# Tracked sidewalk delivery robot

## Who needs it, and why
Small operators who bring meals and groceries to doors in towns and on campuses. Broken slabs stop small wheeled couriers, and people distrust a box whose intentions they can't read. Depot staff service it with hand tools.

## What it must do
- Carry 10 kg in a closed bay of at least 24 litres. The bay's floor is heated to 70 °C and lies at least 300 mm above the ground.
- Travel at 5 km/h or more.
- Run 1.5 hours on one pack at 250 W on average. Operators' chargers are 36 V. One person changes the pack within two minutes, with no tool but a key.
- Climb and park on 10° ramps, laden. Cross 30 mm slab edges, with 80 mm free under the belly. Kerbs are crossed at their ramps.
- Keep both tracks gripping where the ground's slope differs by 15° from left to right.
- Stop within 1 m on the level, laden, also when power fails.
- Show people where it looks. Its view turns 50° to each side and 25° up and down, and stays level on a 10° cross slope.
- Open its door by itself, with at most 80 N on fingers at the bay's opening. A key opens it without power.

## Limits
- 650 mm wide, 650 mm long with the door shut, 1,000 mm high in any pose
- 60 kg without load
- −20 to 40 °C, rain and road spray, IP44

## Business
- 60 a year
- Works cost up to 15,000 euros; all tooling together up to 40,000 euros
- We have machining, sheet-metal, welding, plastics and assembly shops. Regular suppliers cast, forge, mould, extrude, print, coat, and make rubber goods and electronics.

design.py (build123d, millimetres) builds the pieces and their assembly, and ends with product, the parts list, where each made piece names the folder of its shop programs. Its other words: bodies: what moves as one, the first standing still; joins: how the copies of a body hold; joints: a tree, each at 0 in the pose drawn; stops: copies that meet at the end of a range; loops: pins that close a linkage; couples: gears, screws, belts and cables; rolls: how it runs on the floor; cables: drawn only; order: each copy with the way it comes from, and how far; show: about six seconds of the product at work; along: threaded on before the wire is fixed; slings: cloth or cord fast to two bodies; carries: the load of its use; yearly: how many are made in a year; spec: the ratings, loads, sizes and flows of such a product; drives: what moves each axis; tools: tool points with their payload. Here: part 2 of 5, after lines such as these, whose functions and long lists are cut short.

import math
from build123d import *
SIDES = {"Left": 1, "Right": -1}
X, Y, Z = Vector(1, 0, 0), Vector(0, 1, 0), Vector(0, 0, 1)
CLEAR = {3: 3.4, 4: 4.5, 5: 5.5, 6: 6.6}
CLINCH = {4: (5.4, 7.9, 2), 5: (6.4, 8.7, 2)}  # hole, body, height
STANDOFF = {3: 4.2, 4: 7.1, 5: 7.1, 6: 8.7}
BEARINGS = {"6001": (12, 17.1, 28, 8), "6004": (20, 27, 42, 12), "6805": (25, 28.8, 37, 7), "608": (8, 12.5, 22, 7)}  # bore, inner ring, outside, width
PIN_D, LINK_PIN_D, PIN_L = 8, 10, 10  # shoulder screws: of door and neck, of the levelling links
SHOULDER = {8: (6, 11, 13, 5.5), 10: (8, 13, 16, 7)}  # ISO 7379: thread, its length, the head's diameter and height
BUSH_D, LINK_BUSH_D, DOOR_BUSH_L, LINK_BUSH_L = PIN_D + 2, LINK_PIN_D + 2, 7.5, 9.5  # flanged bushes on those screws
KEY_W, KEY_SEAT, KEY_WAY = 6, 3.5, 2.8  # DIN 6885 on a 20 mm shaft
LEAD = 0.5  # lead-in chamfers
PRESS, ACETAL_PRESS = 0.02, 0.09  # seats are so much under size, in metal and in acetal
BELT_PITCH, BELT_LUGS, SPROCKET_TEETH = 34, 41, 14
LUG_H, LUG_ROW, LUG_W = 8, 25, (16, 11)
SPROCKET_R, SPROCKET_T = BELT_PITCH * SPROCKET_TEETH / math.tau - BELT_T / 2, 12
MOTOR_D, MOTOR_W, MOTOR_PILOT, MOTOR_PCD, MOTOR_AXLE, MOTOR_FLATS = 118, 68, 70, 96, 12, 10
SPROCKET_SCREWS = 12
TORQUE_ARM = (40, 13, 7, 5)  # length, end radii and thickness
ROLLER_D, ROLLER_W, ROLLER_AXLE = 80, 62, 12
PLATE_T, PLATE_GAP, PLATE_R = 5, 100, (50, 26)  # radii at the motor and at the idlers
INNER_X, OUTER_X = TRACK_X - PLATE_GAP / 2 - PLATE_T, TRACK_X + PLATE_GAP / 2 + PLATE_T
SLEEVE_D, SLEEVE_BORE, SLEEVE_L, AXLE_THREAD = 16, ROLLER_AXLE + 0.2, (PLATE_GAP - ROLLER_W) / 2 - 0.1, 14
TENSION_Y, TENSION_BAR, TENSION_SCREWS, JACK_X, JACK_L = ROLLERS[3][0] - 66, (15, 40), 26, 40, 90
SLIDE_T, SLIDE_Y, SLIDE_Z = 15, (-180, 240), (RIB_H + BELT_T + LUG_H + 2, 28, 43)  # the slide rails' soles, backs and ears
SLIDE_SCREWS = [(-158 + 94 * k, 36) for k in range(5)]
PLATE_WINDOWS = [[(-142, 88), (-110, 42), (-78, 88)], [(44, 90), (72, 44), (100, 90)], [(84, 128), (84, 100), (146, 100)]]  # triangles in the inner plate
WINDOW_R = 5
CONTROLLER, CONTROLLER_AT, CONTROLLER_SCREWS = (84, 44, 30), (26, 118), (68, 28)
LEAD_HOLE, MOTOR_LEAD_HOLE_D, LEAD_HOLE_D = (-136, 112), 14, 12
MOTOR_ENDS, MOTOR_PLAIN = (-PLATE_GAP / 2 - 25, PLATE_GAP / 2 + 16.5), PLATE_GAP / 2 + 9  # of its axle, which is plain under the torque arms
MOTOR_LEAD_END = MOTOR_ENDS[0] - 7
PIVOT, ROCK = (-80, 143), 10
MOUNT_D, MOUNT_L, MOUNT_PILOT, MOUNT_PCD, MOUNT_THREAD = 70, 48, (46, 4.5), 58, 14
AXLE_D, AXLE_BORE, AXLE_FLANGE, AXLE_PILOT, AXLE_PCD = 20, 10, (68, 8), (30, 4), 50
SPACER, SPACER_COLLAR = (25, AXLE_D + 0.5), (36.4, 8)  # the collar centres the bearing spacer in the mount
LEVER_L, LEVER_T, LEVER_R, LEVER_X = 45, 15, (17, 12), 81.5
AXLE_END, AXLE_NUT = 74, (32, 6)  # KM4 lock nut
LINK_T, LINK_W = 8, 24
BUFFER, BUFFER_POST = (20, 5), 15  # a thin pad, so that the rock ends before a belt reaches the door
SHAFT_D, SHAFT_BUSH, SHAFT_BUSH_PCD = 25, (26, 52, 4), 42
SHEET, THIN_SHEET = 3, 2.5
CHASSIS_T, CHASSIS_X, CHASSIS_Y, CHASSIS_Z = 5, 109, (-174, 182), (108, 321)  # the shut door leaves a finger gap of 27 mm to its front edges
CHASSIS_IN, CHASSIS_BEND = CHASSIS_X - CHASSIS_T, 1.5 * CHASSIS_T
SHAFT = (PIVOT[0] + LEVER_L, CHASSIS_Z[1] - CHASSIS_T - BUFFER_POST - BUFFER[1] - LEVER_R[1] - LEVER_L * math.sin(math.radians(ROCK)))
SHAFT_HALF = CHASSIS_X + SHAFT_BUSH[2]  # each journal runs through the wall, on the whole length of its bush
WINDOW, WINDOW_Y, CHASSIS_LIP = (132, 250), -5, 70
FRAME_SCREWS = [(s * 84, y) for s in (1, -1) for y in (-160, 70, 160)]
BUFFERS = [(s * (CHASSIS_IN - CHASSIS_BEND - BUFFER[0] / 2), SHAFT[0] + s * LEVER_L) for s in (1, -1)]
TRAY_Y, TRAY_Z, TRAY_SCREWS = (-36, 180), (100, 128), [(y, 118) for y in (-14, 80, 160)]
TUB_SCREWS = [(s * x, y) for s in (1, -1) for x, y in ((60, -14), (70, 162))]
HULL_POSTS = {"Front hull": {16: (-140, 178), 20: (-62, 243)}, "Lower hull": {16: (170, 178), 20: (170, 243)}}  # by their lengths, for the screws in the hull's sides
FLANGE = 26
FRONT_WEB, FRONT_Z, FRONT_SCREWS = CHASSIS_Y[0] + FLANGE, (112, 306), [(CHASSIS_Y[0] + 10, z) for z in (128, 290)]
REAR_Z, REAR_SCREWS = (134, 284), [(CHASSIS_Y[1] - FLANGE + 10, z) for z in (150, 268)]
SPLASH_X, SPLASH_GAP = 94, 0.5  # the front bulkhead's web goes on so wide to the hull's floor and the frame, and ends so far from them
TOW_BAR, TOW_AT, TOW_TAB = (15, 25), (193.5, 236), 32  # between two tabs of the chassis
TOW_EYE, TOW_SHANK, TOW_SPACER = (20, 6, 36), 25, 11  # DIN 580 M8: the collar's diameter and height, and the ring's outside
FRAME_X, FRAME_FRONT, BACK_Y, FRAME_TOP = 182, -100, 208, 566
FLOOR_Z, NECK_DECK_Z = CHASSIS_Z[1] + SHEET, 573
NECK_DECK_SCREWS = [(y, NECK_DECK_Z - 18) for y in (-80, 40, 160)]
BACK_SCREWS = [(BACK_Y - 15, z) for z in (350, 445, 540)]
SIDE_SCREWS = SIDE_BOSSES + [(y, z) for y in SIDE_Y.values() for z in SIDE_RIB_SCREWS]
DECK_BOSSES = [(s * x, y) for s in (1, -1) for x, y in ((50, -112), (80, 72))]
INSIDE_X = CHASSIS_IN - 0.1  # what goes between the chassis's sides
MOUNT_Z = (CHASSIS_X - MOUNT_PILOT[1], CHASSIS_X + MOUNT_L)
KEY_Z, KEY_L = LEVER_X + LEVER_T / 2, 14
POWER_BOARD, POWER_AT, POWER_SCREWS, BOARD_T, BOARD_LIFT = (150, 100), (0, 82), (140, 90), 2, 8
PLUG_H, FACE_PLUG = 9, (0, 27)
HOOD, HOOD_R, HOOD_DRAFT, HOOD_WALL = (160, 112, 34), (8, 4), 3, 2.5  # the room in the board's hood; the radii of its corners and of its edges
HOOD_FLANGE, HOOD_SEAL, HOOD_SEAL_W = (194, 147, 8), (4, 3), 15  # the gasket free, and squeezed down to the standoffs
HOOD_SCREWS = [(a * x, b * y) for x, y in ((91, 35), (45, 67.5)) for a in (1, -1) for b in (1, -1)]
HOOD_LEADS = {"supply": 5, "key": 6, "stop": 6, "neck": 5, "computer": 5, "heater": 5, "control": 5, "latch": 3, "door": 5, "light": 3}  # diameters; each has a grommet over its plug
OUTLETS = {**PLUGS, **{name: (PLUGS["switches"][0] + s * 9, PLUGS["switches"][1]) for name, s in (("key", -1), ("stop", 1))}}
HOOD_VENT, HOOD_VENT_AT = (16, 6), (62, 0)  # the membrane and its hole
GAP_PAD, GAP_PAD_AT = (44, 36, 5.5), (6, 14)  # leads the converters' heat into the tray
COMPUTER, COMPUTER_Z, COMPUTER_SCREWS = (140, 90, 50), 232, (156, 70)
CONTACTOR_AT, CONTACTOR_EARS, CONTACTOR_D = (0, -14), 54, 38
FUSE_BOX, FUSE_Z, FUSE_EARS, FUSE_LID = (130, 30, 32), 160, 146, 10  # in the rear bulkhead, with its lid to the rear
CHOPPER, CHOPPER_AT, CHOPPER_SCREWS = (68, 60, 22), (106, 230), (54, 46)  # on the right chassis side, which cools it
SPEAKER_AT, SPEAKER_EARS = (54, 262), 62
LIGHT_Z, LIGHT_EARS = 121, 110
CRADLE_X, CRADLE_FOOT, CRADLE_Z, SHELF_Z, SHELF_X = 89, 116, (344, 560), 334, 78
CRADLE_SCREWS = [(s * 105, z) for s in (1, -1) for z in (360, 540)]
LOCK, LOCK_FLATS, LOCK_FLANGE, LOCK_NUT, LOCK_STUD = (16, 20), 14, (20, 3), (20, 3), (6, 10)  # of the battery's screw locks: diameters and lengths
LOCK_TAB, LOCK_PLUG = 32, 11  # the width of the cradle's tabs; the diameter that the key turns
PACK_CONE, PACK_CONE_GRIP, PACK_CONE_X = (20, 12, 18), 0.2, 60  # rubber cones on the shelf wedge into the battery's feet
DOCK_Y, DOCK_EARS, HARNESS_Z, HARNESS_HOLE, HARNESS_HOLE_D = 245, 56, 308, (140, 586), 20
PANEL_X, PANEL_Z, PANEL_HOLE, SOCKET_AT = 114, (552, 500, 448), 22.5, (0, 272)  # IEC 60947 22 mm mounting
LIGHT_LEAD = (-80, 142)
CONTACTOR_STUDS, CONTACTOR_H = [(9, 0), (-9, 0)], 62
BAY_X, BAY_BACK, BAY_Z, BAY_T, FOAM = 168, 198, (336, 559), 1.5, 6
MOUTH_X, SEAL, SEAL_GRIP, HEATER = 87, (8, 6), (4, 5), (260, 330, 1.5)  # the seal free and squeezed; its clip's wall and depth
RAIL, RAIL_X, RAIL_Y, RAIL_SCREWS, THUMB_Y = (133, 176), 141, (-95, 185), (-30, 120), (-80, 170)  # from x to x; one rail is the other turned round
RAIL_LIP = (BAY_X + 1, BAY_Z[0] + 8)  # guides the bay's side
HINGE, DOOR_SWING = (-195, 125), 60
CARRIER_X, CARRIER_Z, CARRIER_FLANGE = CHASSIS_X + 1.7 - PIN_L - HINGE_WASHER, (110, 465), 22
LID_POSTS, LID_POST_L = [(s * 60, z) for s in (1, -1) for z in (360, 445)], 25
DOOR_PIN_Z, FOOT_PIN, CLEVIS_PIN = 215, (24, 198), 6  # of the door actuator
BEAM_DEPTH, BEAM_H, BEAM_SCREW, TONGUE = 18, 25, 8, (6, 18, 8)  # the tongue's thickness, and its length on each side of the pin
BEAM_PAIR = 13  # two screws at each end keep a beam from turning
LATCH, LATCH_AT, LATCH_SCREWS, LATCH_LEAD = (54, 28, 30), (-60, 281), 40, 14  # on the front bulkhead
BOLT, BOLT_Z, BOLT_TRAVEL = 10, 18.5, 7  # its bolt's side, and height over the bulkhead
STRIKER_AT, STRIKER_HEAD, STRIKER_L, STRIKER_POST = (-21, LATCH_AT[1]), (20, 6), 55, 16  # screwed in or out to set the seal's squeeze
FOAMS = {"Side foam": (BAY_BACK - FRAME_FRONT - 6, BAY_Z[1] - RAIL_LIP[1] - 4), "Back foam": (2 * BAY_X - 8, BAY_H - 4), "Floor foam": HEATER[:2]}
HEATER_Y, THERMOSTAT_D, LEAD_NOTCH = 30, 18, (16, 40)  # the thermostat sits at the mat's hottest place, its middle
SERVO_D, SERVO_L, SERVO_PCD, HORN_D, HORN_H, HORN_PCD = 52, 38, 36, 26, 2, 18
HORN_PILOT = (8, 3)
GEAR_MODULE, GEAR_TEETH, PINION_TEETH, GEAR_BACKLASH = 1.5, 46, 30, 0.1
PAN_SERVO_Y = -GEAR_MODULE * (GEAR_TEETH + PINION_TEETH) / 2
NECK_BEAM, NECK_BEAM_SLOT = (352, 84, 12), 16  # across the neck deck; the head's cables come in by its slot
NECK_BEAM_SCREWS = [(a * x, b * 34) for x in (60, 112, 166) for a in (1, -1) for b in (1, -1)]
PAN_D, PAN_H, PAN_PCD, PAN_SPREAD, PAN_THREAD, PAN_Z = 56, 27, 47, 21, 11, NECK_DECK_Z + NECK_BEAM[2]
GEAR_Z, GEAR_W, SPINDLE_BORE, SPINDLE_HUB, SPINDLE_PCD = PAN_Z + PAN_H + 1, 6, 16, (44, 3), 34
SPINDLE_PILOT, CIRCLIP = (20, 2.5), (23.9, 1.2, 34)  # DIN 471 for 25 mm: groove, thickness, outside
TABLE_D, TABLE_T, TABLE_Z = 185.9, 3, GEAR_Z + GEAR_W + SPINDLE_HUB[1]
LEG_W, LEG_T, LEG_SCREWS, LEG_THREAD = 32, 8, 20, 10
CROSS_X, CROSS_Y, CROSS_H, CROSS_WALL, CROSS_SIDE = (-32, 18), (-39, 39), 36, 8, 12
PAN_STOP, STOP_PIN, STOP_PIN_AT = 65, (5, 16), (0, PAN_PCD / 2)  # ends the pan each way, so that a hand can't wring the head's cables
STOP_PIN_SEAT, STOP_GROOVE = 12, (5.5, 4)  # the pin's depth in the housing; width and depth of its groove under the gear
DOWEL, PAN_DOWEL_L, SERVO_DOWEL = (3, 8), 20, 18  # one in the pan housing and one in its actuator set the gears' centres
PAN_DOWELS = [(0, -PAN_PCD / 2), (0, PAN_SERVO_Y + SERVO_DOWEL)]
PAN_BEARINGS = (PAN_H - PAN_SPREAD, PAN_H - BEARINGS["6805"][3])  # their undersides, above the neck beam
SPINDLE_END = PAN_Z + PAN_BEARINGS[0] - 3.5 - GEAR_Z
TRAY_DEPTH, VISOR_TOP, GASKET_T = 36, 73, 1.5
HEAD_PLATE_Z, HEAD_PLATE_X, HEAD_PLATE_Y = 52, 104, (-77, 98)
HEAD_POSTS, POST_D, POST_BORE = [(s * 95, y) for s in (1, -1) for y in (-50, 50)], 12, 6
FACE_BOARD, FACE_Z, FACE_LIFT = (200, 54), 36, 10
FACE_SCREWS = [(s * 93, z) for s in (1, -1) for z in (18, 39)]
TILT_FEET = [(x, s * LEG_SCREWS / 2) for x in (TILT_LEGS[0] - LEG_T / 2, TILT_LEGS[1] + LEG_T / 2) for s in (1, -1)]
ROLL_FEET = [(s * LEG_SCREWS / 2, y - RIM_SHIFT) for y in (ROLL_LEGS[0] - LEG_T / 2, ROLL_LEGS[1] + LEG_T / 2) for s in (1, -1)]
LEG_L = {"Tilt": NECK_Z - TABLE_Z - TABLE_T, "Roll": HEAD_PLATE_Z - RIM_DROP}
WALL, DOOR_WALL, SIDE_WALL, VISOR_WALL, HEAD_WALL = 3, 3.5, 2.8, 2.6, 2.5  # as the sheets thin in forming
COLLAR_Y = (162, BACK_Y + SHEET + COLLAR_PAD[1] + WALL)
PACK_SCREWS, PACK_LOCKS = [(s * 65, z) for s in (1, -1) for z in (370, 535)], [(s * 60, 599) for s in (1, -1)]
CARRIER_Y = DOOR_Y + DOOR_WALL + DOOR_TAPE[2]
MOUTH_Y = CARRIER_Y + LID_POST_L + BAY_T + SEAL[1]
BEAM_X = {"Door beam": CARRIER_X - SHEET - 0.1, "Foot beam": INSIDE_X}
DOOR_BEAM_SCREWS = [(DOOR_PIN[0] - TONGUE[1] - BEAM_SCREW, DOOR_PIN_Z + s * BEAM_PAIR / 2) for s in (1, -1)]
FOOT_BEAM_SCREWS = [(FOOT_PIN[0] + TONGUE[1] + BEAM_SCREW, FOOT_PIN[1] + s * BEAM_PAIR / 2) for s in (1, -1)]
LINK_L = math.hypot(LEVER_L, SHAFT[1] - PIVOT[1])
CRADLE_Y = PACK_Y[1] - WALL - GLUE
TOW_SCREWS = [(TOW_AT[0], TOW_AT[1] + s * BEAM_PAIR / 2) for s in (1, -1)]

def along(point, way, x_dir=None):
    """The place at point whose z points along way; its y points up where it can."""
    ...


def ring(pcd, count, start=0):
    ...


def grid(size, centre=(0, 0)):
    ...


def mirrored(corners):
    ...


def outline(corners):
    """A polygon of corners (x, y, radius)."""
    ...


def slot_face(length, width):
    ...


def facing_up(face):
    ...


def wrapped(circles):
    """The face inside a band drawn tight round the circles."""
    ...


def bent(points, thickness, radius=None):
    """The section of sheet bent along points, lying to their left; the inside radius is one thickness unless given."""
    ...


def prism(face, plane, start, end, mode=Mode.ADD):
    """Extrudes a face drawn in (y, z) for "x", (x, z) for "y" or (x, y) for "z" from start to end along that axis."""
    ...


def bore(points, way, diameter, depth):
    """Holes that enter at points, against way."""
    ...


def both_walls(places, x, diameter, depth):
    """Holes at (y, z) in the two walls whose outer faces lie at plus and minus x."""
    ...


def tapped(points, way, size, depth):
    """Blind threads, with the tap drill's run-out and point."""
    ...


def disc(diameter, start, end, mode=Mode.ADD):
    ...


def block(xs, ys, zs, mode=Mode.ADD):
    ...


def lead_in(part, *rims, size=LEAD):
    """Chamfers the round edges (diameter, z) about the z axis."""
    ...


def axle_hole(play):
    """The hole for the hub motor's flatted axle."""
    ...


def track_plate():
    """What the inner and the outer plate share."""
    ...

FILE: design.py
def make_inner_plate():
    blank, windows = track_plate(), [outline([(*p, WINDOW_R) for p in corners]) for corners in PLATE_WINDOWS]
    with BuildPart() as part:
        prism(blank, "x", -PLATE_T / 2, PLATE_T / 2)
        for window in windows:
            prism(window, "x", -PLATE_T / 2, PLATE_T / 2, Mode.SUBTRACT)
        for places, diameter in (([PIVOT], AXLE_PILOT[0] + 0.25), ([Vector(PIVOT) + p for p in ring(AXLE_PCD, 6)], CLEAR[6]), ([LEAD_HOLE], MOTOR_LEAD_HOLE_D),
                                 (grid(CONTROLLER_SCREWS, CONTROLLER_AT), CLEAR[4])):
            bore([(PLATE_T / 2, *tuple(p)[:2]) for p in places], X, diameter, PLATE_T)
    return part.part


def make_outer_plate():
    blank = track_plate()
    with BuildPart() as part:
        prism(blank, "x", -PLATE_T / 2, PLATE_T / 2)
        for places, diameter in (([(-92, 132)], 76), ([(30, 114)], 56), ([(-110, 58)], 40), ([(110, 112)], 22)):
            bore([(PLATE_T / 2, *p) for p in places], X, diameter, PLATE_T)
    return part.part


def make_torque_arm():
    """One at each end of the motor's axle takes the torque from its flats, which would crush the aluminium plates: 380 MPa at the peak."""
    length, hub, tip, thick = TORQUE_ARM
    blank, hole = wrapped([((0, 0), hub), ((0, -length), tip)]), axle_hole(0.1)
    with BuildPart() as part:
        extrude(blank, thick)
        extrude(hole, thick, mode=Mode.SUBTRACT)
        bore([(0, -length, thick)], Z, CLEAR[5], thick)
    return part.part


def slide_rail_outline():
    (front, back), (sole, top, ear) = SLIDE_Y, SLIDE_Z
    lugs = [(y + u, z, r) for y, _ in reversed(SLIDE_SCREWS) for u, z, r in ((9, top, 4.2), (7, ear, 4), (-7, ear, 4), (-9, top, 4.2))]
    return outline([(front, top, 1), (front, sole + 5, 1), (front + 20, sole, 20), (back - 20, sole, 20), (back, sole + 5, 1), (back, top, 1), *lugs])


def make_slide_rail():
    """Carries the belt's lugs, clear of the plate's edge, where the edge of a slab pushes them up between two rollers."""
    section = slide_rail_outline()
    with BuildPart() as part:
        prism(section, "x", -SLIDE_T / 2, SLIDE_T / 2)
        bore([(SLIDE_T / 2, *p) for p in SLIDE_SCREWS], X, 5, SLIDE_T)  # M5
    return part.part


def sprocket_gap(beyond=2):
    """The gap for one lug of the belt, drawn on beyond the rim."""
    root, depth = LUG_W[1] / 2 + 1, LUG_H + 1.5
    return outline(mirrored([(root + (depth + beyond) * math.tan(math.radians(15)), SPROCKET_R + beyond, 0), (root, SPROCKET_R - depth, 3.2)]))


def make_sprocket():
    notch = sprocket_gap()
    with BuildPart() as part:
        with BuildSketch():
            Circle(SPROCKET_R)
            with PolarLocations(0, SPROCKET_TEETH):
                add(notch, mode=Mode.SUBTRACT)
            Circle(MOTOR_PILOT / 2, mode=Mode.SUBTRACT)
        extrude(amount=SPROCKET_T)
        bore([(*p, SPROCKET_T) for p in ring(MOTOR_PCD, SPROCKET_SCREWS)], Z, CLEAR[5], SPROCKET_T)
        lead_in(part, (MOTOR_PILOT, 0))
    return part.part


def make_roller():
    _, _, seat, width = BEARINGS["6001"]
    half = ROLLER_W / 2
    with BuildPart() as part:
        disc(ROLLER_D, -half, half)
        disc(seat - 4, -half, half, Mode.SUBTRACT)
        for end in (1, -1):
            disc(seat - ACETAL_PRESS, end * half, end * (half - width), Mode.SUBTRACT)
        lead_in(part, (seat - ACETAL_PRESS, half), (seat - ACETAL_PRESS, -half))
        lead_in(part, (ROLLER_D, half), (ROLLER_D, -half), size=3)
    return part.part


def make_roller_axle(stock=0):
    half, diameter = PLATE_GAP / 2, ROLLER_AXLE + 2 * stock
    with BuildPart() as part:
        disc(diameter, -half, half)
        for end in (1, -1):
            tapped([Z * end * half], Z * end, 6, AXLE_THREAD)
        lead_in(part, (diameter, half), (diameter, -half), size=LEAD + stock)
    return part.part


def sleeve(outside, inside, length):
    with BuildPart() as part:
        disc(outside, 0, length)
        disc(inside, 0, length, Mode.SUBTRACT)
        lead_in(part, (outside, 0), (outside, length), size=0.3)
    return part.part


def make_roller_sleeve():
    return sleeve(SLEEVE_D, SLEEVE_BORE, SLEEVE_L)


def make_plate_spacer():
    return sleeve(POST_D, POST_BORE, PLATE_GAP)


def make_tension_bar():
    thick, high = TENSION_BAR
    with BuildPart() as part:
        Box(PLATE_GAP, thick, high)
        for side in SIDES.values():
            tapped([(side * PLATE_GAP / 2, 0, s * TENSION_SCREWS / 2) for s in (1, -1)], side * X, 6, AXLE_THREAD)
        bore([(s * JACK_X, thick / 2, 0) for s in (1, -1)], Y, 6, thick)  # M6
    return part.part


# ---------------------------------------------------------------- track pivots and levelling linkage; z is the distance from the robot's middle
def make_mount_housing():
    _, _, seat, width = BEARINGS["6004"]
    inner, outer = MOUNT_Z
    with BuildPart() as part:
        disc(MOUNT_D, CHASSIS_X, outer)
        disc(MOUNT_PILOT[0], inner, CHASSIS_X)
        disc(seat - 5, inner, outer, Mode.SUBTRACT)
        disc(seat - PRESS, inner, inner + width, Mode.SUBTRACT)
        disc(seat - PRESS, outer - width, outer, Mode.SUBTRACT)
        lead_in(part, (seat - PRESS, inner), (seat - PRESS, outer), (MOUNT_PILOT[0], inner), (MOUNT_D, outer))
        tapped([(*p, CHASSIS_X) for p in ring(MOUNT_PCD, 4, 45)], -Z, 5, MOUNT_THREAD)
    return part.part


def key_seat(side, start, end, radius):
    """A DIN 6885 key seat toward plus or minus x, between two heights."""
    slot = Plane((side * (radius - KEY_SEAT), 0, (start + end) / 2), Z, side * X) * slot_face(abs(end - start), KEY_W)
    extrude(slot, 2 * KEY_SEAT, dir=side * X, mode=Mode.SUBTRACT)


def make_pivot_axle():
    flange, journal = INNER_X - AXLE_FLANGE[1], AXLE_D - 0.03
    with BuildPart() as part:
        disc(journal, AXLE_END, MOUNT_Z[1])  # slides through bearings and lever, which the nut on its M20 x 1 end clamps
        disc(BEARINGS["6004"][1] - 1, MOUNT_Z[1], flange)
        disc(AXLE_FLANGE[0], flange, INNER_X)
        disc(AXLE_PILOT[0], INNER_X, INNER_X + AXLE_PILOT[1])
        disc(AXLE_BORE, AXLE_END, INNER_X + AXLE_PILOT[1], Mode.SUBTRACT)
        lead_in(part, (journal, AXLE_END), size=2 * LEAD)
        lead_in(part, (AXLE_PILOT[0], INNER_X + AXLE_PILOT[1]), (AXLE_FLANGE[0], flange))
        lead_in(part, (AXLE_BORE, AXLE_END), (AXLE_BORE, INNER_X + AXLE_PILOT[1]))
        bore([(*p, INNER_X) for p in ring(AXLE_PCD, 6)], Z, 6, AXLE_FLANGE[1])  # M6
        key_seat(1, AXLE_END - KEY_W, KEY_Z + (KEY_L + KEY_W) / 2, AXLE_D / 2)
    return part.part


def make_bearing_spacer():
    length, (collar, wide) = MOUNT_Z[1] - MOUNT_Z[0] - 2 * BEARINGS["6004"][3], SPACER_COLLAR
    with BuildPart() as part:
        disc(SPACER[0], 0, length)
        disc(collar, (length - wide) / 2, (length + wide) / 2)
        disc(SPACER[1], 0, length, Mode.SUBTRACT)
        lead_in(part, (SPACER[0], 0), (SPACER[0], length), size=0.3)
    return part.part


def make_lever_spacer():
    return sleeve(*SPACER, MOUNT_Z[0] - LEVER_X - LEVER_T)


def lever_outline():
    return wrapped([((0, 0), LEVER_R[0]), ((LEVER_L, 0), LEVER_R[1])])


def make_lever():
    blank = lever_outline()
    with BuildPart() as part:
        extrude(blank, LEVER_T)
        disc(AXLE_D, 0, LEVER_T, Mode.SUBTRACT)
        lead_in(part, (AXLE_D, 0), (AXLE_D, LEVER_T))
        block((0, AXLE_D / 2 + KEY_WAY), (-KEY_W / 2, KEY_W / 2), (0, LEVER_T), Mode.SUBTRACT)
        bore([(LEVER_L, 0, LEVER_T)], Z, SHOULDER[LINK_PIN_D][0], LEVER_T)  # M8
    return part.part


def make_link():
    with BuildPart() as part:
        with BuildSketch():
            with Locations((LINK_L / 2, 0)):
                SlotCenterToCenter(LINK_L, LINK_W)
            with Locations((0, 0), (LINK_L, 0)):
                Circle(LINK_BUSH_D / 2, mode=Mode.SUBTRACT)
        extrude(amount=LINK_T)
    return part.part


def make_cross_shaft():
    journal = AXLE_D - 0.06
    with BuildPart() as part:
        disc(journal, -SHAFT_HALF, SHAFT_HALF)
        disc(SHAFT_D, -LEVER_X, LEVER_X)
        lead_in(part, (journal, SHAFT_HALF), (journal, -SHAFT_HALF))
        for side in SIDES.values():
            key_seat(side, side * (KEY_Z - (KEY_L + KEY_W) / 2), side * (KEY_Z + (KEY_L + KEY_W) / 2), AXLE_D / 2)
    return part.part


def make_shaft_bush():
    """z = 0 lies on the outside of the chassis."""
    body, flange, thick = SHAFT_BUSH
    end = LEVER_X + LEVER_T + 0.5 - CHASSIS_X
    with BuildPart() as part:
        disc(flange, 0, thick)
        disc(body, end, 0)
        disc(AXLE_D + 0.1, end, thick, Mode.SUBTRACT)
        lead_in(part, (body, end), (AXLE_D + 0.1, end))
        bore([(*p, thick) for p in ring(SHAFT_BUSH_PCD, 3, 90)], Z, CLEAR[4], thick)
    return part.part


# ---------------------------------------------------------------- chassis and frame
def about(centre, points):
    return [(centre[0] + u, centre[1] + v) for u, v in points]


def ears(centre, spacing, across):
    return about(centre, [(s * spacing / 2, 0) if across else (0, s * spacing / 2) for s in (1, -1)])


def service_window():
    return outline(mirrored([(WINDOW[0] / 2, WINDOW_Y + s * WINDOW[1] / 2, 15) for s in (-1, 1)]))


def make_chassis_side(side=1):
    """Carries a track mount, the cross shaft and the door's hinge; the torso's frame stands on its lip."""
    low, top = CHASSIS_Z
    lug = wrapped([(HINGE, 12), ((CHASSIS_Y[0] + 25, low + 25), 25)])
    tab = outline([(y, TOW_AT[1] + s * TOW_TAB / 2, r) for y, s, r in ((CHASSIS_Y[1], -1, 0), (TOW_AT[0] + 9, -1, 6), (TOW_AT[0] + 9, 1, 6), (CHASSIS_Y[1], 1, 0))])
    with BuildPart() as part:
        prism(bent([(CHASSIS_X, low), (CHASSIS_X, top), (CHASSIS_LIP, top)], CHASSIS_T, CHASSIS_BEND), "y", *CHASSIS_Y)
        for face in (lug, tab):
            prism(face, "x", CHASSIS_IN, CHASSIS_X)
        for places, diameter in (([PIVOT], MOUNT_PILOT[0] + 0.25), (about(PIVOT, ring(MOUNT_PCD, 4, 45)), CLEAR[5]), ([HINGE], BUSH_D), ([SHAFT], SHAFT_BUSH[0] + 0.25),
                                 (about(SHAFT, ring(SHAFT_BUSH_PCD, 3, 90)), CLINCH[4][0]), (TRAY_SCREWS + FRONT_SCREWS + REAR_SCREWS, CLEAR[5] + 0.5), (FOOT_BEAM_SCREWS + TOW_SCREWS, CLEAR[6]),
                                 ([p for posts in HULL_POSTS.values() for p in posts.values()], STANDOFF[5]), (grid(CHOPPER_SCREWS, CHOPPER_AT) * (side < 0), CLEAR[4] + 0.5)):
            if places:
                bore([(CHASSIS_X, *p) for p in places], X, diameter, CHASSIS_T)
        for places, diameter in ((FRAME_SCREWS, CLINCH[5][0]), (BUFFERS, CLEAR[5] + 0.5)):
            bore([(abs(x), y, top) for x, y in places if x * side > 0], Z, diameter, CHASSIS_T)
        if side < 0:
            mirror(about=Plane.YZ, mode=Mode.REPLACE)
    return part.part


def make_electronics_tray():
    low, top = TRAY_Z
    with BuildPart() as part:
        prism(bent([(-INSIDE_X, top), (-INSIDE_X, low), (INSIDE_X, low), (INSIDE_X, top)], SHEET), "y", *TRAY_Y)
        both_walls(TRAY_SCREWS, INSIDE_X, CLINCH[5][0], SHEET)
        for places, diameter in ((TUB_SCREWS, CLINCH[5][0]), (grid(POWER_SCREWS, POWER_AT), STANDOFF[3]), (about(POWER_AT, HOOD_SCREWS), STANDOFF[4]),
                                 (ears(CONTACTOR_AT, CONTACTOR_EARS, True), 4)):
            bore([(*p, low) for p in places], -Z, diameter, SHEET)
    return part.part


def hood_flange():
    with BuildSketch() as sketch:
        RectangleRounded(*HOOD_FLANGE)
    return sketch.face()


def hood_body(wall=0):
    """The room in the board's hood, standing on a plate whose top is z = 0; with wall, the hood's outside."""
    (wide, deep, high), (corner, edge) = HOOD, HOOD_R
    grow = wall * math.tan(math.radians(45 - HOOD_DRAFT / 2))
    with BuildPart() as part:
        block((-wide, wide), (-deep, deep), (-1, wall))
        with BuildSketch(Plane.XY.offset(wall)):
            RectangleRounded(wide + 2 * grow, deep + 2 * grow, corner + grow)
        extrude(amount=high, taper=HOOD_DRAFT)
        levels = part.faces().filter_by(Plane.XY).sort_by(Axis.Z)
        root = levels[1].inner_wires()[0].edges()
        fillet(levels[-1].edges(), edge + wall)
        fillet([e for e in part.edges() if any(e.center() == r.center() for r in root)], edge - wall)
    return part.part


def make_board_hood():
    """With the tray it makes a sealed case round the power board, for spray gets into the hull."""
    flange, top = hood_flange(), HOOD[2] + HOOD_WALL
    with BuildPart() as part:
        add(hood_body(HOOD_WALL))
        prism(flange, "z", 0, top, Mode.INTERSECT)
        add(hood_body(), mode=Mode.SUBTRACT)
        bore([(*p, HOOD_WALL) for p in HOOD_SCREWS], Z, CLEAR[4] + 0.5, HOOD_WALL)
        for places, diameter in (([OUTLETS[name] for name in HOOD_LEADS], LEAD_HOLE_D), ([HOOD_VENT_AT], HOOD_VENT[1])):
            bore([(*p, top) for p in places], Z, diameter, HOOD_WALL)
    return part.part


def make_hood_gasket():
    """Runs unbroken inside the screws"""
    wide, deep, radius = HOOD_FLANGE
    with BuildPart() as part:
        with BuildSketch():
            RectangleRounded(wide, deep, radius)
            RectangleRounded(wide - 2 * HOOD_SEAL_W, deep - 2 * HOOD_SEAL_W, radius, mode=Mode.SUBTRACT)
            with Locations(*HOOD_SCREWS):
                Circle(STANDOFF[4] / 2, mode=Mode.SUBTRACT)
        extrude(amount=HOOD_SEAL[0])
    return part.part


def make_tow_bar():
    """Leads the tow eye's pull into both sides of the chassis."""
    thick, high = TOW_BAR
    with BuildPart() as part:
        Box(2 * INSIDE_X, thick, high)
        for side in SIDES.values():
            tapped([(side * INSIDE_X, 0, s * BEAM_PAIR / 2) for s in (1, -1)], side * X, 6, AXLE_THREAD)
        bore([(0, thick / 2, 0)], Y, 8, thick)  # M8
    return part.part


def bulkhead(web, heights, screws):
    """A channel across the chassis, with its flanges forward."""
    section = bent([(INSIDE_X, web - FLANGE), (INSIDE_X, web), (-INSIDE_X, web), (-INSIDE_X, web - FLANGE)], THIN_SHEET)
    prism(section, "z", *heights)
    both_walls(screws, INSIDE_X, CLINCH[5][0], THIN_SHEET)


def make_front_bulkhead():
    """Its web is the splash wall across the hull's open front."""
    slot, floor, frame = Pos(0, 200) * Rot(0, 0, 90) * slot_face(64, 36), TRAY_Z[0] + SPLASH_GAP, CHASSIS_Z[1] - SPLASH_GAP
    web = outline(mirrored([(SPLASH_X, floor, 3), (SPLASH_X, frame - CHASSIS_T, 3), (CHASSIS_LIP - 1, frame - CHASSIS_T, 0), (CHASSIS_LIP - 1, frame, 2)]))
    with BuildPart() as part:
        bulkhead(FRONT_WEB, FRONT_Z, FRONT_SCREWS)
        prism(web, "y", FRONT_WEB - THIN_SHEET, FRONT_WEB)
        prism(slot, "y", FRONT_WEB - THIN_SHEET, FRONT_WEB, Mode.SUBTRACT)
        for places, diameter in ((ears(SPEAKER_AT, SPEAKER_EARS, False) + ears(LATCH_AT, LATCH_SCREWS, True), CLEAR[4]), (about(SPEAKER_AT, [(0, 0), *ring(28, 6)]), 9), ([LATCH_AT], LATCH_LEAD + 2),
                                 (ears((0, LIGHT_Z), LIGHT_EARS, True), CLINCH[4][0]), ([LIGHT_LEAD], LEAD_HOLE_D), ([SOCKET_AT], PANEL_HOLE)):
            bore([(x, FRONT_WEB, z) for x, z in places], Y, diameter, THIN_SHEET)
    return part.part


def make_rear_bulkhead():
    window = outline([(*p, 4) for p in mirrored([(FUSE_BOX[0] / 2 + 0.5, FUSE_Z + s * (FUSE_BOX[1] / 2 + 0.5)) for s in (-1, 1)])])
    with BuildPart() as part:
        bulkhead(CHASSIS_Y[1], REAR_Z, REAR_SCREWS)
        prism(window, "y", CHASSIS_Y[1] - THIN_SHEET, CHASSIS_Y[1], Mode.SUBTRACT)
        bore([(x, CHASSIS_Y[1], z) for x, z in grid(COMPUTER_SCREWS, (0, COMPUTER_Z)) + ears((0, FUSE_Z), FUSE_EARS, True)], Y, CLINCH[4][0], THIN_SHEET)
    return part.part


def nose(tip):
    """The front of a floor, which follows the door's three facets."""
    wide = FRAME_X - 10
    return outline(mirrored([(wide, FRAME_FRONT + 5, 0), (wide, tip + wide - MOUTH_X - 4, 6), (MOUTH_X + 4, tip, 6)]))

def make_torso_frame():
    low, window = CHASSIS_Z[1], service_window()
    notch = Pos(0, MOUTH_Y) * Rot(0, 0, 90) * slot_face(2 * LEAD_NOTCH[1], LEAD_NOTCH[0])  # the heater's lead slides out with the bay
    with BuildPart() as part:
        prism(bent([(-FRAME_X, FRAME_TOP), (-FRAME_X, low), (FRAME_X, low), (FRAME_X, FRAME_TOP)], SHEET), "y", FRAME_FRONT, BACK_Y - 4)
        prism(nose(MOUTH_Y), "z", low, FLOOR_Z)
        for opening in (window, notch):
            prism(opening, "z", low, FLOOR_Z, Mode.SUBTRACT)
        both_walls(NECK_DECK_SCREWS + BACK_SCREWS, FRAME_X, CLINCH[5][0], SHEET)
        both_walls(SIDE_SCREWS, FRAME_X, CLEAR[5] + 0.5, SHEET)
        both_walls([(45, 400), (45, 500)], FRAME_X, 56, SHEET)
        for places, diameter in ((FRAME_SCREWS, CLEAR[5] + 0.5), (BUFFERS, 14), ([(s * RAIL_X, y) for s in (1, -1) for y in RAIL_SCREWS], CLEAR[6])):
            bore([(*p, FLOOR_Z) for p in places], Z, diameter, SHEET)
    return part.part


def make_back_wall():
    wide, back = FRAME_X + SHEET + 0.1, BACK_Y + SHEET
    with BuildPart() as part:
        prism(bent([(wide, BACK_Y - FLANGE), (wide, back), (-wide, back), (-wide, BACK_Y - FLANGE)], SHEET), "z", FLOOR_Z, FRAME_TOP)
        both_walls(BACK_SCREWS, wide, CLEAR[5] + 0.5, SHEET)
        bore([(x, back, z) for x, z in CRADLE_SCREWS], Y, CLINCH[5][0], SHEET)
    return part.part


def make_neck_deck():
    wide, low = FRAME_X + SHEET + 0.1, NECK_DECK_Z - FLANGE - 2
    with BuildPart() as part:
        prism(bent([(wide, low), (wide, NECK_DECK_Z), (-wide, NECK_DECK_Z), (-wide, low)], SHEET), "y", FRAME_FRONT, BACK_Y - FLANGE - 4)
        prism(nose(MOUTH_Y - 11), "z", NECK_DECK_Z - SHEET, NECK_DECK_Z)
        block((10 - FRAME_X, FRAME_X - 10), (0, BACK_Y), (NECK_DECK_Z - SHEET, NECK_DECK_Z))
        both_walls(NECK_DECK_SCREWS, wide, CLEAR[5] + 0.5, SHEET)
        for places, diameter in ((DECK_BOSSES + NECK_BEAM_SCREWS, CLEAR[5] + 0.5), (ring(PAN_PCD, 4, 45), CLEAR[4]), (about((0, PAN_SERVO_Y), ring(SERVO_PCD, 4, 45)), CLEAR[3]),
                                 (PAN_DOWELS, DOWEL[0] - PRESS)):
            bore([(*p, NECK_DECK_Z) for p in places], Z, diameter, SHEET)
    return part.part


def make_neck_beam():
    """Carries the pan housing out to the frame's walls, so that the head's first mode lies above the 49 Hz of the belts' ribs."""
    length, wide, thick = NECK_BEAM
    slot = Pos(0, wide / 2) * Rot(0, 0, 90) * slot_face(wide + NECK_BEAM_SLOT, NECK_BEAM_SLOT)
    with BuildPart() as part:
        with BuildSketch():
            RectangleRounded(length, wide, 4)
            add(slot, mode=Mode.SUBTRACT)
            with Locations((0, PAN_SERVO_Y)):
                Circle(SERVO_D / 2 + 1, mode=Mode.SUBTRACT)
        extrude(amount=thick)
        for places, diameter in ((NECK_BEAM_SCREWS, 5), (ring(PAN_PCD, 4, 45), CLEAR[4]), (PAN_DOWELS[:1], DOWEL[0] + PRESS)):  # M5
            bore([(*p, thick) for p in places], Z, diameter, thick)
    return part.part


def make_battery_cradle():
    inner, foot, back = CRADLE_X - THIN_SHEET, COLLAR_Y[1], CRADLE_Y - THIN_SHEET
    hat = bent([(-CRADLE_FOOT, foot), (-inner, foot), (-inner, back), (inner, back), (inner, foot), (CRADLE_FOOT, foot)], THIN_SHEET)
    shelf = bent([(foot + 6, SHELF_Z - THIN_SHEET), (CRADLE_Y, SHELF_Z - THIN_SHEET), (CRADLE_Y, CRADLE_Z[0] + 5)], THIN_SHEET)
    with BuildPart() as part:
        prism(hat, "z", *CRADLE_Z)
        prism(shelf, "x", -SHELF_X, SHELF_X)
        for x, z in PACK_LOCKS:
            prism(Pos(x, 0) * outline(mirrored([(LOCK_TAB / 2, CRADLE_Z[1] - 5, 0), (LOCK_TAB / 2, z + 14.5, 10)])), "y", back, CRADLE_Y)
        bore([(x, foot, z) for x, z in CRADLE_SCREWS], -Y, CLEAR[5] + 0.5, THIN_SHEET)
        for places, diameter in ((PACK_SCREWS, CLINCH[5][0]), (PACK_LOCKS, LOCK_NUT[0] + 0.6), ([(0, 452)], 130)):
            bore([(x, CRADLE_Y, z) for x, z in places], Y, diameter, THIN_SHEET)
        bore([(*p, SHELF_Z) for p in ears((0, DOCK_Y), DOCK_EARS, True)], Z, CLEAR[4], THIN_SHEET)
        bore([(0, DOCK_Y, SHELF_Z)], Z, 22, THIN_SHEET)
        bore([(s * PACK_CONE_X, DOCK_Y, SHELF_Z) for s in (1, -1)], Z, CLEAR[5], THIN_SHEET)
    return part.part


# ---------------------------------------------------------------- cargo bay and door
def mouth(ahead, half):
    """The bay's mouth in plan, from +x to -x, moved ahead."""
    return mirrored([(half, MOUTH_Y - ahead + half - MOUTH_X), (MOUTH_X, MOUTH_Y - ahead)])


def bay_plan(back, half=BAY_X, back_off=0):
    return outline(mirrored([(half, back, 0), *((*p, 0) for p in mouth(-back_off, half)[:2])]))


def make_bay_tub():
    """The floor and both sides."""
    (low, top), back = BAY_Z, BAY_BACK - BAY_T
    with BuildPart() as part:
        prism(bent([(-BAY_X, top - BAY_T), (-BAY_X, low), (BAY_X, low), (BAY_X, top - BAY_T)], BAY_T), "y", mouth(0, BAY_X)[0][1], back)
        prism(bay_plan(back, BAY_X - 2 * BAY_T - 2), "z", low, low + BAY_T)
        block((-BAY_X, BAY_X), (back - 2, back), (top - BAY_T - 2, top), Mode.SUBTRACT)  # clears the hood's bend
        bore([(s * RAIL_X, THUMB_Y[0], low + BAY_T) for s in (1, -1)], Z, CLEAR[5] + 0.5, BAY_T)
    return part.part


def make_bay_hood():
    """The roof and the back."""
    low, top = BAY_Z
    with BuildPart() as part:
        prism(bent([(BAY_BACK, low), (BAY_BACK, top), (0, top)], BAY_T), "x", -BAY_X, BAY_X)
        prism(bay_plan(10), "z", top - BAY_T, top)
    return part.part


def make_roof_foam():
    with BuildPart() as part:
        prism(bay_plan(BAY_BACK - 3, back_off=10), "z", 0, FOAM)
    return part.part


def make_foam(name):
    with BuildPart() as part:
        with BuildSketch():
            RectangleRounded(*FOAMS[name], 3)
            if name == "Floor foam":
                Circle(THERMOSTAT_D / 2 + 1, mode=Mode.SUBTRACT)
                Rectangle(6, HEATER[1], align=(Align.CENTER, Align.MAX), mode=Mode.SUBTRACT)  # for the heater's lead
        extrude(amount=FOAM)
    return part.part


def rail_section():
    (inner, outer), (lip, top) = RAIL, RAIL_LIP
    return [(inner, FLOOR_Z), (outer, FLOOR_Z), (outer, top), (lip, top), (lip, BAY_Z[0]), (inner, BAY_Z[0])]


def make_bay_rail():
    """Acetal, so that the bay slides and its heat stays out of the frame."""
    section = outline([(*p, 0) for p in rail_section()])
    with BuildPart() as part:
        prism(section, "y", *RAIL_Y)
        bore([(RAIL_X, y, BAY_Z[0]) for y in THUMB_Y + RAIL_SCREWS], Z, 5, BAY_Z[0] - FLOOR_Z)  # M5
    return part.part


def make_door_carrier():
    edge = CARRIER_Y + CARRIER_FLANGE
    low, top = CARRIER_Z
    lug = outline([(edge - 5, low, 0), (HINGE[0] + 11, low, 11), (HINGE[0] + 11, HINGE[1] + 9, 11), (edge - 5, HINGE[1] + 22, 0)])
    with BuildPart() as part:
        prism(bent([(-CARRIER_X, edge), (-CARRIER_X, CARRIER_Y), (CARRIER_X, CARRIER_Y), (CARRIER_X, edge)], SHEET), "z", low, top)
        for side in SIDES.values():
            prism(lug, "x", side * (CARRIER_X - SHEET), side * CARRIER_X)
        both_walls([HINGE, *DOOR_BEAM_SCREWS], CARRIER_X, CLEAR[6], SHEET)
        bore([(x, CARRIER_Y, z) for x, z in LID_POSTS], -Y, STANDOFF[4], SHEET)
        bore([(STRIKER_AT[0], CARRIER_Y, STRIKER_AT[1])], -Y, STANDOFF[6], SHEET)
        bore([(0, CARRIER_Y, 402)], -Y, 70, SHEET)
    return part.part


def make_door_lid():
    with BuildPart() as part:
        prism(bent(mouth(SEAL[1], BAY_X + 5), BAY_T), "z", BAY_Z[0] - 6, BAY_Z[1] + 5)
        fillet([e for e in part.edges() if abs(e.center().X) > BAY_X and e.length < 2 * BAY_T], 5)
        bore([(x, MOUTH_Y - SEAL[1], z) for x, z in LID_POSTS], Y, CLEAR[4], BAY_T)
    return part.part


def beam_outline(name):
    (thick, root, tip), half = TONGUE, BEAM_X[name]
    return outline(mirrored([(thick / 2, -tip, 1), (thick / 2, root, 6.2), (half, root, 1), (half, root + BEAM_DEPTH, 4)]))


def make_beam(name):
    """Leads the door actuator's force into two side walls; the pin's axis is x."""
    section = beam_outline(name)
    with BuildPart() as part:
        prism(section, "z", -BEAM_H / 2, BEAM_H / 2)
        bore([(TONGUE[0] / 2, 0, 0)], X, CLEVIS_PIN + 0.1, TONGUE[0])
        for side in SIDES.values():
            tapped([(side * BEAM_X[name], TONGUE[1] + BEAM_SCREW, s * BEAM_PAIR / 2) for s in (1, -1)], side * X, 6, AXLE_THREAD + 1)
    return part.part


# ---------------------------------------------------------------- neck and head
def make_pan_housing():
    _, _, seat, width = BEARINGS["6805"]
    with BuildPart() as part:
        disc(PAN_D, 0, PAN_H)
        disc(seat - 3, 0, PAN_H, Mode.SUBTRACT)
        disc(seat - PRESS, 0, PAN_BEARINGS[0] + width, Mode.SUBTRACT)
        disc(seat - PRESS, PAN_BEARINGS[1], PAN_H, Mode.SUBTRACT)
        lead_in(part, (seat - PRESS, 0), (seat - PRESS, PAN_H), (PAN_D, PAN_H))
        tapped([(*p, 0) for p in ring(PAN_PCD, 4, 45)], -Z, 4, PAN_THREAD)
        bore([(*PAN_DOWELS[0], 0)], -Z, DOWEL[0] + PRESS, DOWEL[1])
        with Locations((*PAN_DOWELS[0], DOWEL[1])):
            Cone(DOWEL[0] / 2 - 0.1, 0, 0.85, align=(Align.CENTER, Align.CENTER, Align.MIN), mode=Mode.SUBTRACT)
        bore([(*STOP_PIN_AT, PAN_H)], Z, STOP_PIN[0] - PRESS, STOP_PIN_SEAT)
        with Locations(along((*STOP_PIN_AT, PAN_H - STOP_PIN_SEAT), -Z)):
            Cone(STOP_PIN[0] / 2 - 0.1, 0, 1.45, align=(Align.CENTER, Align.CENTER, Align.MIN), mode=Mode.SUBTRACT)
    return part.part


def gear(teeth):
    """A 20 degree involute spur wheel, with a tooth on +x."""
    pressure, pitch_r = math.radians(20), GEAR_MODULE * teeth / 2
    base, tip, root = pitch_r * math.cos(pressure), pitch_r + GEAR_MODULE, pitch_r - 1.25 * GEAR_MODULE
    involute = lambda angle: math.tan(angle) - angle
    half = lambda r: (math.pi * GEAR_MODULE / 2 - GEAR_BACKLASH) / (2 * pitch_r) + involute(pressure) - involute(math.acos(min(base / r, 1)))
    radii = [root + (tip - root) * k / 5 for k in range(6)]
    with BuildSketch() as sketch:
        with BuildLine():
            for k in range(teeth):
                at = lambda r, a: (r * math.cos(math.tau * k / teeth + a), r * math.sin(math.tau * k / teeth + a))
                for flank in (-1, 1):
                    Spline(*(at(r, flank * half(r)) for r in radii))
                ThreePointArc(at(tip, -half(tip)), at(tip, 0), at(tip, half(tip)))
                ThreePointArc(at(root, half(root)), at(root, math.pi / teeth), at(root, math.tau / teeth - half(root)))
        make_face()
    return facing_up(sketch.face())


def stop_groove():
    """Its ends meet the stop pin at PAN_STOP each way. It lies behind the axis, away from the teeth that mesh."""
    radius, play = STOP_PIN_AT[1], (STOP_GROOVE[0] - STOP_PIN[0]) / 2
    half = PAN_STOP - math.degrees(play / radius)
    with BuildSketch() as sketch:
        with BuildLine(mode=Mode.PRIVATE):
            middle = CenterArc((0, 0), radius, 90 - half, 2 * half)
        SlotArc(middle, STOP_GROOVE[0])
    return facing_up(sketch.face())


def make_pan_spindle(teeth=True):
    """Hollow, with the pan gear cut on it; z = 0 is the gear's underside."""
    seat, top = BEARINGS["6805"][0] + PRESS / 2, GEAR_W + SPINDLE_HUB[1]
    wheel = gear(GEAR_TEETH) if teeth else Face(Wire.make_circle(GEAR_MODULE * (GEAR_TEETH + 2) / 2))
    groove, stop = PAN_Z + PAN_BEARINGS[0] - GEAR_Z, stop_groove()
    with BuildPart() as part:
        disc(seat, SPINDLE_END, groove - 1.5)
        disc(CIRCLIP[0], groove - 1.5, groove)
        disc(seat, groove, -1)
        disc(BEARINGS["6805"][1] - 0.8, -1, 0)
        extrude(wheel, GEAR_W)
        disc(SPINDLE_HUB[0], GEAR_W, top)
        disc(SPINDLE_PILOT[0], top, top + SPINDLE_PILOT[1])
        disc(SPINDLE_BORE, SPINDLE_END, top + SPINDLE_PILOT[1], Mode.SUBTRACT)
        lead_in(part, (seat, SPINDLE_END), (SPINDLE_BORE, SPINDLE_END), (SPINDLE_PILOT[0], top + SPINDLE_PILOT[1]), (SPINDLE_BORE, top + SPINDLE_PILOT[1]))
        bore([(*p, top) for p in ring(SPINDLE_PCD, 4, 45)], Z, 4, top)  # M4
        prism(stop, "z", 0, STOP_GROOVE[1], Mode.SUBTRACT)
    return part.part


def make_pan_pinion(teeth=True):
    wheel = gear(PINION_TEETH) if teeth else Face(Wire.make_circle(GEAR_MODULE * (PINION_TEETH + 2) / 2))
    with BuildPart() as part:
        extrude(wheel, GEAR_W)
        disc(HORN_PILOT[0], 0, GEAR_W, Mode.SUBTRACT)
        bore([(*p, GEAR_W) for p in ring(HORN_PCD, 4, 45)], Z, CLEAR[3], GEAR_W)
    return part.part


def make_turntable():
    with BuildPart() as part:
        disc(TABLE_D, 0, TABLE_T)
        disc(SPINDLE_PILOT[0] + 0.2, 0, TABLE_T, Mode.SUBTRACT)
        bore([(*p, TABLE_T) for p in ring(SPINDLE_PCD, 4, 45) + TILT_FEET], Z, CLEAR[4], TABLE_T)
    return part.part


def make_leg(axis, driven):
    """One leg of the tilt or roll fork: its axis is z, its inner face z = 0 and its foot toward -y."""
    length, (_, _, seat, width) = LEG_L[axis], BEARINGS["608"]
    with BuildPart() as part:
        with BuildSketch():
            Circle(LEG_W / 2)
            Rectangle(LEG_W, length, align=(Align.CENTER, Align.MAX))
        extrude(amount=LEG_T)
        if driven:
            bore([(*p, LEG_T) for p in ring(HORN_PCD, 4, 45)], Z, CLEAR[3], LEG_T)
        else:
            disc(seat - 3, 0, LEG_T, Mode.SUBTRACT)
            disc(seat - PRESS, 0, width, Mode.SUBTRACT)
            lead_in(part, (seat - PRESS, 0))
        tapped([(s * LEG_SCREWS / 2, -length, LEG_T / 2) for s in (1, -1)], -Y, 4, LEG_THREAD)
    return part.part


def cross_outline():
    (left, right), (front, back), wall = CROSS_X, CROSS_Y, CROSS_WALL
    return outline([(left, front, 2), (8, front, 2), (8, front + wall, 2), (left + CROSS_SIDE, front + wall, 4.2), (left + CROSS_SIDE, back - wall, 4.2), (right, back - wall, 2), (right, back, 2), (left, back, 2)])


def make_gimbal_cross():
    """Carries the tilt actuator inside and the roll actuator behind, each opposite a shoulder screw."""
    section, pattern = cross_outline(), ring(SERVO_PCD, 4, 45)
    with BuildPart() as part:
        prism(section, "z", -CROSS_H / 2, CROSS_H / 2)
        bore([(CROSS_X[0], u, v) for u, v in pattern], -X, CLEAR[3], CROSS_SIDE)
        bore([(u, CROSS_Y[1], v) for u, v in pattern], Y, CLEAR[3], CROSS_WALL)
        bore([(u, CROSS_Y[0], v) for u, v in pattern if u < 0], -Y, 5, CROSS_WALL)  # for the key
        bore([(CROSS_X[0], 0, 0)], -X, SHOULDER[PIN_D][0], CROSS_SIDE)  # M6
        bore([(0, CROSS_Y[0], 0)], -Y, SHOULDER[PIN_D][0], CROSS_WALL)
    return part.part


def make_head_plate():
    top, (front, back) = HEAD_PLATE_Z + SHEET, HEAD_PLATE_Y
    with BuildPart() as part:
        prism(bent([(back, top), (front, top), (front, 10)], SHEET), "x", -HEAD_PLATE_X, HEAD_PLATE_X)
        for places, diameter in ((HEAD_POSTS, CLEAR[5]), (ROLL_FEET, CLEAR[4])):
            bore([(*p, top) for p in places], Z, diameter, SHEET)
        bore([(x, front, z) for x, z in FACE_SCREWS], -Y, STANDOFF[3], SHEET)
        bore([(FACE_PLUG[0], front, FACE_PLUG[1])], -Y, 22, SHEET)
    return part.part


def make_head_post():
    return sleeve(POST_D, POST_BORE, HEAD_PLATE_Z + TRAY_DEPTH - HEAD_WALL)


def board(size, screws):
    with BuildPart() as part:
        with BuildSketch():
            RectangleRounded(*size, 3)
            with Locations(*screws):
                Circle(1.6, mode=Mode.SUBTRACT)
        extrude(amount=BOARD_T)
    return part.part


def make_power_board():
    return board(POWER_BOARD, grid(POWER_SCREWS))


def make_face_board():
    return board(FACE_BOARD, [(x, z - FACE_Z) for x, z in FACE_SCREWS])


# ---------------------------------------------------------------- bought parts
def make_screw(size, length, head="button"):
    """ISO 7380, ISO 4762 or ISO 4017; the origin is under the head."""
    diameter, height = {"button": {3: (5.7, 1.65), 4: (7.6, 2.2), 5: (9.5, 2.75), 6: (10.5, 3.3)}, "cap": {5: (8.5, 5)}, "hex": {6: (11.5, 4)}}[head][size]
    with BuildPart() as part:
        disc(size, -length, 0)
        if head == "hex":
            with BuildSketch():
                RegularPolygon(diameter / 2, 6)
            extrude(amount=height)
        elif head == "cap":
            disc(diameter, 0, height)
        else:
            with BuildSketch(Plane.XZ):
                with BuildLine():
                    Polyline((0.42 * size, height), (0, height), (0, 0), (diameter / 2, 0), (diameter / 2, 0.15 * height))
                    RadiusArc((diameter / 2, 0.15 * height), (0.42 * size, height), -size)
                make_face()
            revolve(axis=Axis.Z)
        if head != "hex":
            with BuildSketch(Plane.XY.offset(height)):
                RegularPolygon(0.35 * size, 6)
            extrude(amount=-0.6 * height, mode=Mode.SUBTRACT)
    return part.part


def make_nut(size, flats, height):
    with BuildPart() as part:
        with BuildSketch():
            RegularPolygon(flats / 2, 6, major_radius=False)
            Circle(size / 2, mode=Mode.SUBTRACT)
        extrude(amount=height)
    return part.part


def turned(*steps, hole=0):
    """A plain round part from steps (diameter, start, end)."""
    with BuildPart() as part:
        for diameter, start, end in steps:
            disc(diameter, start, end)
        if hole:
            disc(hole, min(s[1] for s in steps), max(s[2] for s in steps), Mode.SUBTRACT)
    return part.part


def make_stop_pin():
    diameter, length = STOP_PIN
    with BuildPart() as part:
        disc(diameter, 0, length)
        lead_in(part, (diameter, 0), (diameter, length))
    return part.part


def make_clinch_nut(size):
    hole, body, height = CLINCH[size]
    return turned((hole, -0.9, 0), (body, 0, height), hole=size)


def make_standoff(size, length):
    return turned((STANDOFF[size], 0, length), hole=size)


def make_bush(pin, length):
    return turned((pin + 7, 0, 1), (pin + 2 + 2 * PRESS, 1 - length, 0), hole=pin + 0.05)


def make_grommet(sheet, hole, inside):
    return turned((hole + 1.6, -1.5, 0), (hole, 0, sheet), (hole + 4, sheet, sheet + 1.5), hole=inside)


def make_cable_bush(hole, inside):
    return turned((hole + 0.05, -8, 0), (hole + 3, 0, 1.5), hole=inside)


def make_bearing_ring(name, inner):
    hole, split_d, outside, width = BEARINGS[name]
    return turned((split_d, 0, width), hole=hole) if inner else turned((outside, 0, width), hole=split_d + 0.1)


def make_shoulder_screw(pin):
    size, length, head, height = SHOULDER[pin]
    with BuildPart() as part:
        add(turned((head, 0, height), (pin - 0.03, -PIN_L, 0), (size, -PIN_L - length, -PIN_L)))
        with BuildSketch(Plane.XY.offset(height)):
            RegularPolygon(pin / 4, 6, major_radius=False)
        extrude(amount=-0.6 * height, mode=Mode.SUBTRACT)
    return part.part


def make_clevis_pin():
    return turned((10, 0, 2), (CLEVIS_PIN, -18.3, 0), (5, -19.05, -18.3), (CLEVIS_PIN, -21, -19.05))


def make_e_clip():
    with BuildPart() as part:
        add(turned((11, 0, 0.7), hole=5))
        block((0, 6), (-2.05, 2.05), (0, 0.7), Mode.SUBTRACT)
    return part.part


def make_circlip():
    groove, thick, outside = CIRCLIP
    with BuildPart() as part:
        add(turned((outside - 5, 0, thick), hole=groove))
        block((0, outside), (-1.5, 1.5), (0, thick), Mode.SUBTRACT)
    return part.part


def make_key():
    with BuildPart() as part:
        Box(KEY_W, KEY_W, KEY_L, align=(Align.MIN, Align.CENTER, Align.CENTER))
    return part.part


def make_lock_nut():
    with BuildPart() as part:
        add(turned((AXLE_NUT[0], 0, AXLE_NUT[1]), hole=AXLE_D))
        with PolarLocations(AXLE_NUT[0] / 2, 4):
            Box(4, 4, 2 * AXLE_NUT[1], mode=Mode.SUBTRACT)
    return part.part


def make_buffer():
    return turned((BUFFER[0], -BUFFER[1], 0), (5, 0, 6))


def make_hub_motor_stator():
    """Axle, stator and gear carrier; +z is outboard, and the lead leaves the inboard end."""
    with BuildPart() as part:
        disc(MOTOR_AXLE, *MOTOR_ENDS)
        Box(MOTOR_FLATS, 20, 200, mode=Mode.INTERSECT)
        add(turned((17, -PLATE_GAP / 2, PLATE_GAP / 2), (100, -19, 6), (84, 6, 19), (9, MOTOR_LEAD_END, MOTOR_ENDS[0])))
    return part.part


def make_hub_motor_shell():
    half = MOTOR_W / 2
    with BuildPart() as part:
        add(turned((MOTOR_D, -half, half), (MOTOR_PILOT - 0.1, -half - SPROCKET_T, half + SPROCKET_T), hole=17.1))
        disc(101, -20, 20, Mode.SUBTRACT)
        for end in (1, -1):
            bore([(*p, end * half) for p in ring(MOTOR_PCD, SPROCKET_SCREWS)], end * Z, 5, 11)
    return part.part


def cased(size, screws, thread, depth):
    """A box on z = 0 with tapped holes in its base."""
    with BuildPart() as part:
        with BuildSketch():
            RectangleRounded(size[0], size[1], 4)
        extrude(amount=size[2])
        bore([(*p, 0) for p in screws], -Z, thread, depth)
    return part.part


def make_track_controller():
    with BuildPart() as part:
        add(cased(CONTROLLER, grid(CONTROLLER_SCREWS), 4, 8))
        with Locations((0, 0, CONTROLLER[2])):
            with GridLocations(0, 7, 1, 5):
                Box(CONTROLLER[0] - 12, 3.5, 8, mode=Mode.SUBTRACT)  # cooling ribs
    return part.part


def make_computer():
    with BuildPart() as part:
        with BuildSketch():
            RectangleRounded(*COMPUTER[:2], 4)
        extrude(amount=COMPUTER[2])
        with BuildSketch():
            RectangleRounded(COMPUTER_SCREWS[0] + 12, COMPUTER[1], 4)
        extrude(amount=SHEET)
        bore([(*p, SHEET) for p in grid(COMPUTER_SCREWS)], Z, CLEAR[4], SHEET)
        with Locations((0, 0, COMPUTER[2])):
            with GridLocations(9, 0, 14, 1):
                Box(5, COMPUTER[1], 20, mode=Mode.SUBTRACT)  # cooling ribs
    return part.part


def make_fuse_box():
    """z = 0 lies on the back of the bulkhead; its keyed plugs look forward."""
    wide, high, deep = FUSE_BOX
    with BuildPart() as part:
        with BuildSketch(Plane.XY.offset(-deep)):
            RectangleRounded(wide, high, 4)
        extrude(amount=deep + FUSE_LID)
        with BuildSketch():
            RectangleRounded(FUSE_EARS + 12, high + 6, 4)
        extrude(amount=SHEET)
        bore([(*p, SHEET) for p in ears((0, 0), FUSE_EARS, True)], Z, CLEAR[4], SHEET)
    return part.part


def make_latch_case():
    """z = 0 lies on the bulkhead; lead and release wire leave by a spigot through it."""
    with BuildPart() as part:
        add(cased(LATCH, ears((0, 0), LATCH_SCREWS, True), 4, 8))
        disc(LATCH_LEAD, -6, 0)
        for xs, half in (((-BOLT_TRAVEL - 1, LATCH[0]), BOLT / 2 + 0.1), ((10 - BOLT_TRAVEL - 0.02, 14.02), BOLT / 2 + 2.1)):
            block(xs, (-half, half), (BOLT_Z - half, BOLT_Z + half), Mode.SUBTRACT)
    return part.part


def make_latch_bolt():
    """Bevelled in front, so that the striker pushes it aside."""
    tip, half = LATCH[0] / 2 + BOLT_TRAVEL, BOLT / 2
    section = outline([(0, BOLT_Z - half, 0), (tip, BOLT_Z - half, 0), (tip, BOLT_Z - half + 2, 0), (tip - BOLT_TRAVEL, BOLT_Z + half, 0), (0, BOLT_Z + half, 0)])
    with BuildPart() as part:
        prism(section, "y", -half, half)
        block((10, 14), (-half - 2, half + 2), (BOLT_Z - half - 2, BOLT_Z + half + 2))
    return part.part


def make_striker():
    head, height = STRIKER_HEAD
    with BuildPart() as part:
        add(turned((head, 0, height), (6, -STRIKER_L, 0)))
        lead_in(part, (head, height), size=height - 1)
    return part.part


def make_contactor():
    with BuildPart() as part:
        with BuildSketch():
            SlotCenterToCenter(CONTACTOR_EARS, 13)
        extrude(amount=3)
        disc(CONTACTOR_D, 0, CONTACTOR_H - 10)
        with Locations(*((*p, CONTACTOR_H - 5) for p in CONTACTOR_STUDS)):
            Cylinder(4, 10)
        bore([(*p, 3) for p in ears((0, 0), CONTACTOR_EARS, True)], Z, CLEAR[4], 3)
    return part.part


def make_stud_cap():
    """Stretched by 3 % over the contactor's case; it seals on both cables."""
    with BuildPart() as part:
        disc(CONTACTOR_D + 4, CONTACTOR_H - 18, CONTACTOR_H + 3)
        disc(CONTACTOR_D - 1.2, CONTACTOR_H - 18, CONTACTOR_H + 1, Mode.SUBTRACT)
        bore([(x, CONTACTOR_D, CONTACTOR_H - 5) for x, _ in CONTACTOR_STUDS], Y, 6, CONTACTOR_D)
    return part.part


def make_gap_pad():
    with BuildPart() as part:
        Box(*GAP_PAD, align=(Align.CENTER, Align.CENTER, Align.MIN))
    return part.part


def make_tow_eye():
    collar, high, outside = TOW_EYE
    wire = (outside - collar) / 2
    with BuildPart() as part:
        add(turned((collar, 0, high), (8, -TOW_SHANK, 0)))
        with Locations(along((0, 0, outside / 2 + 1), X)):
            Torus((outside - wire) / 2, wire / 2)
    return part.part


def make_speaker():
    with BuildPart() as part:
        with BuildSketch():
            SlotCenterToCenter(SPEAKER_EARS, 11, rotation=90)
        extrude(amount=9)
        add(turned((50, 0, 9), (32, 9, 22)))
        disc(42, 0, 3, Mode.SUBTRACT)
        bore([(*p, 0) for p in ears((0, 0), SPEAKER_EARS, False)], -Z, 4, 9)
    return part.part


def make_under_light():
    with BuildPart() as part:
        with BuildSketch():
            SlotCenterToCenter(LIGHT_EARS, 14)
        extrude(amount=3)
        block((-46, 46), (-7, 7), (0, 20))
        bore([(*p, 3) for p in ears((0, 0), LIGHT_EARS, True)], Z, CLEAR[4], 3)
    return part.part
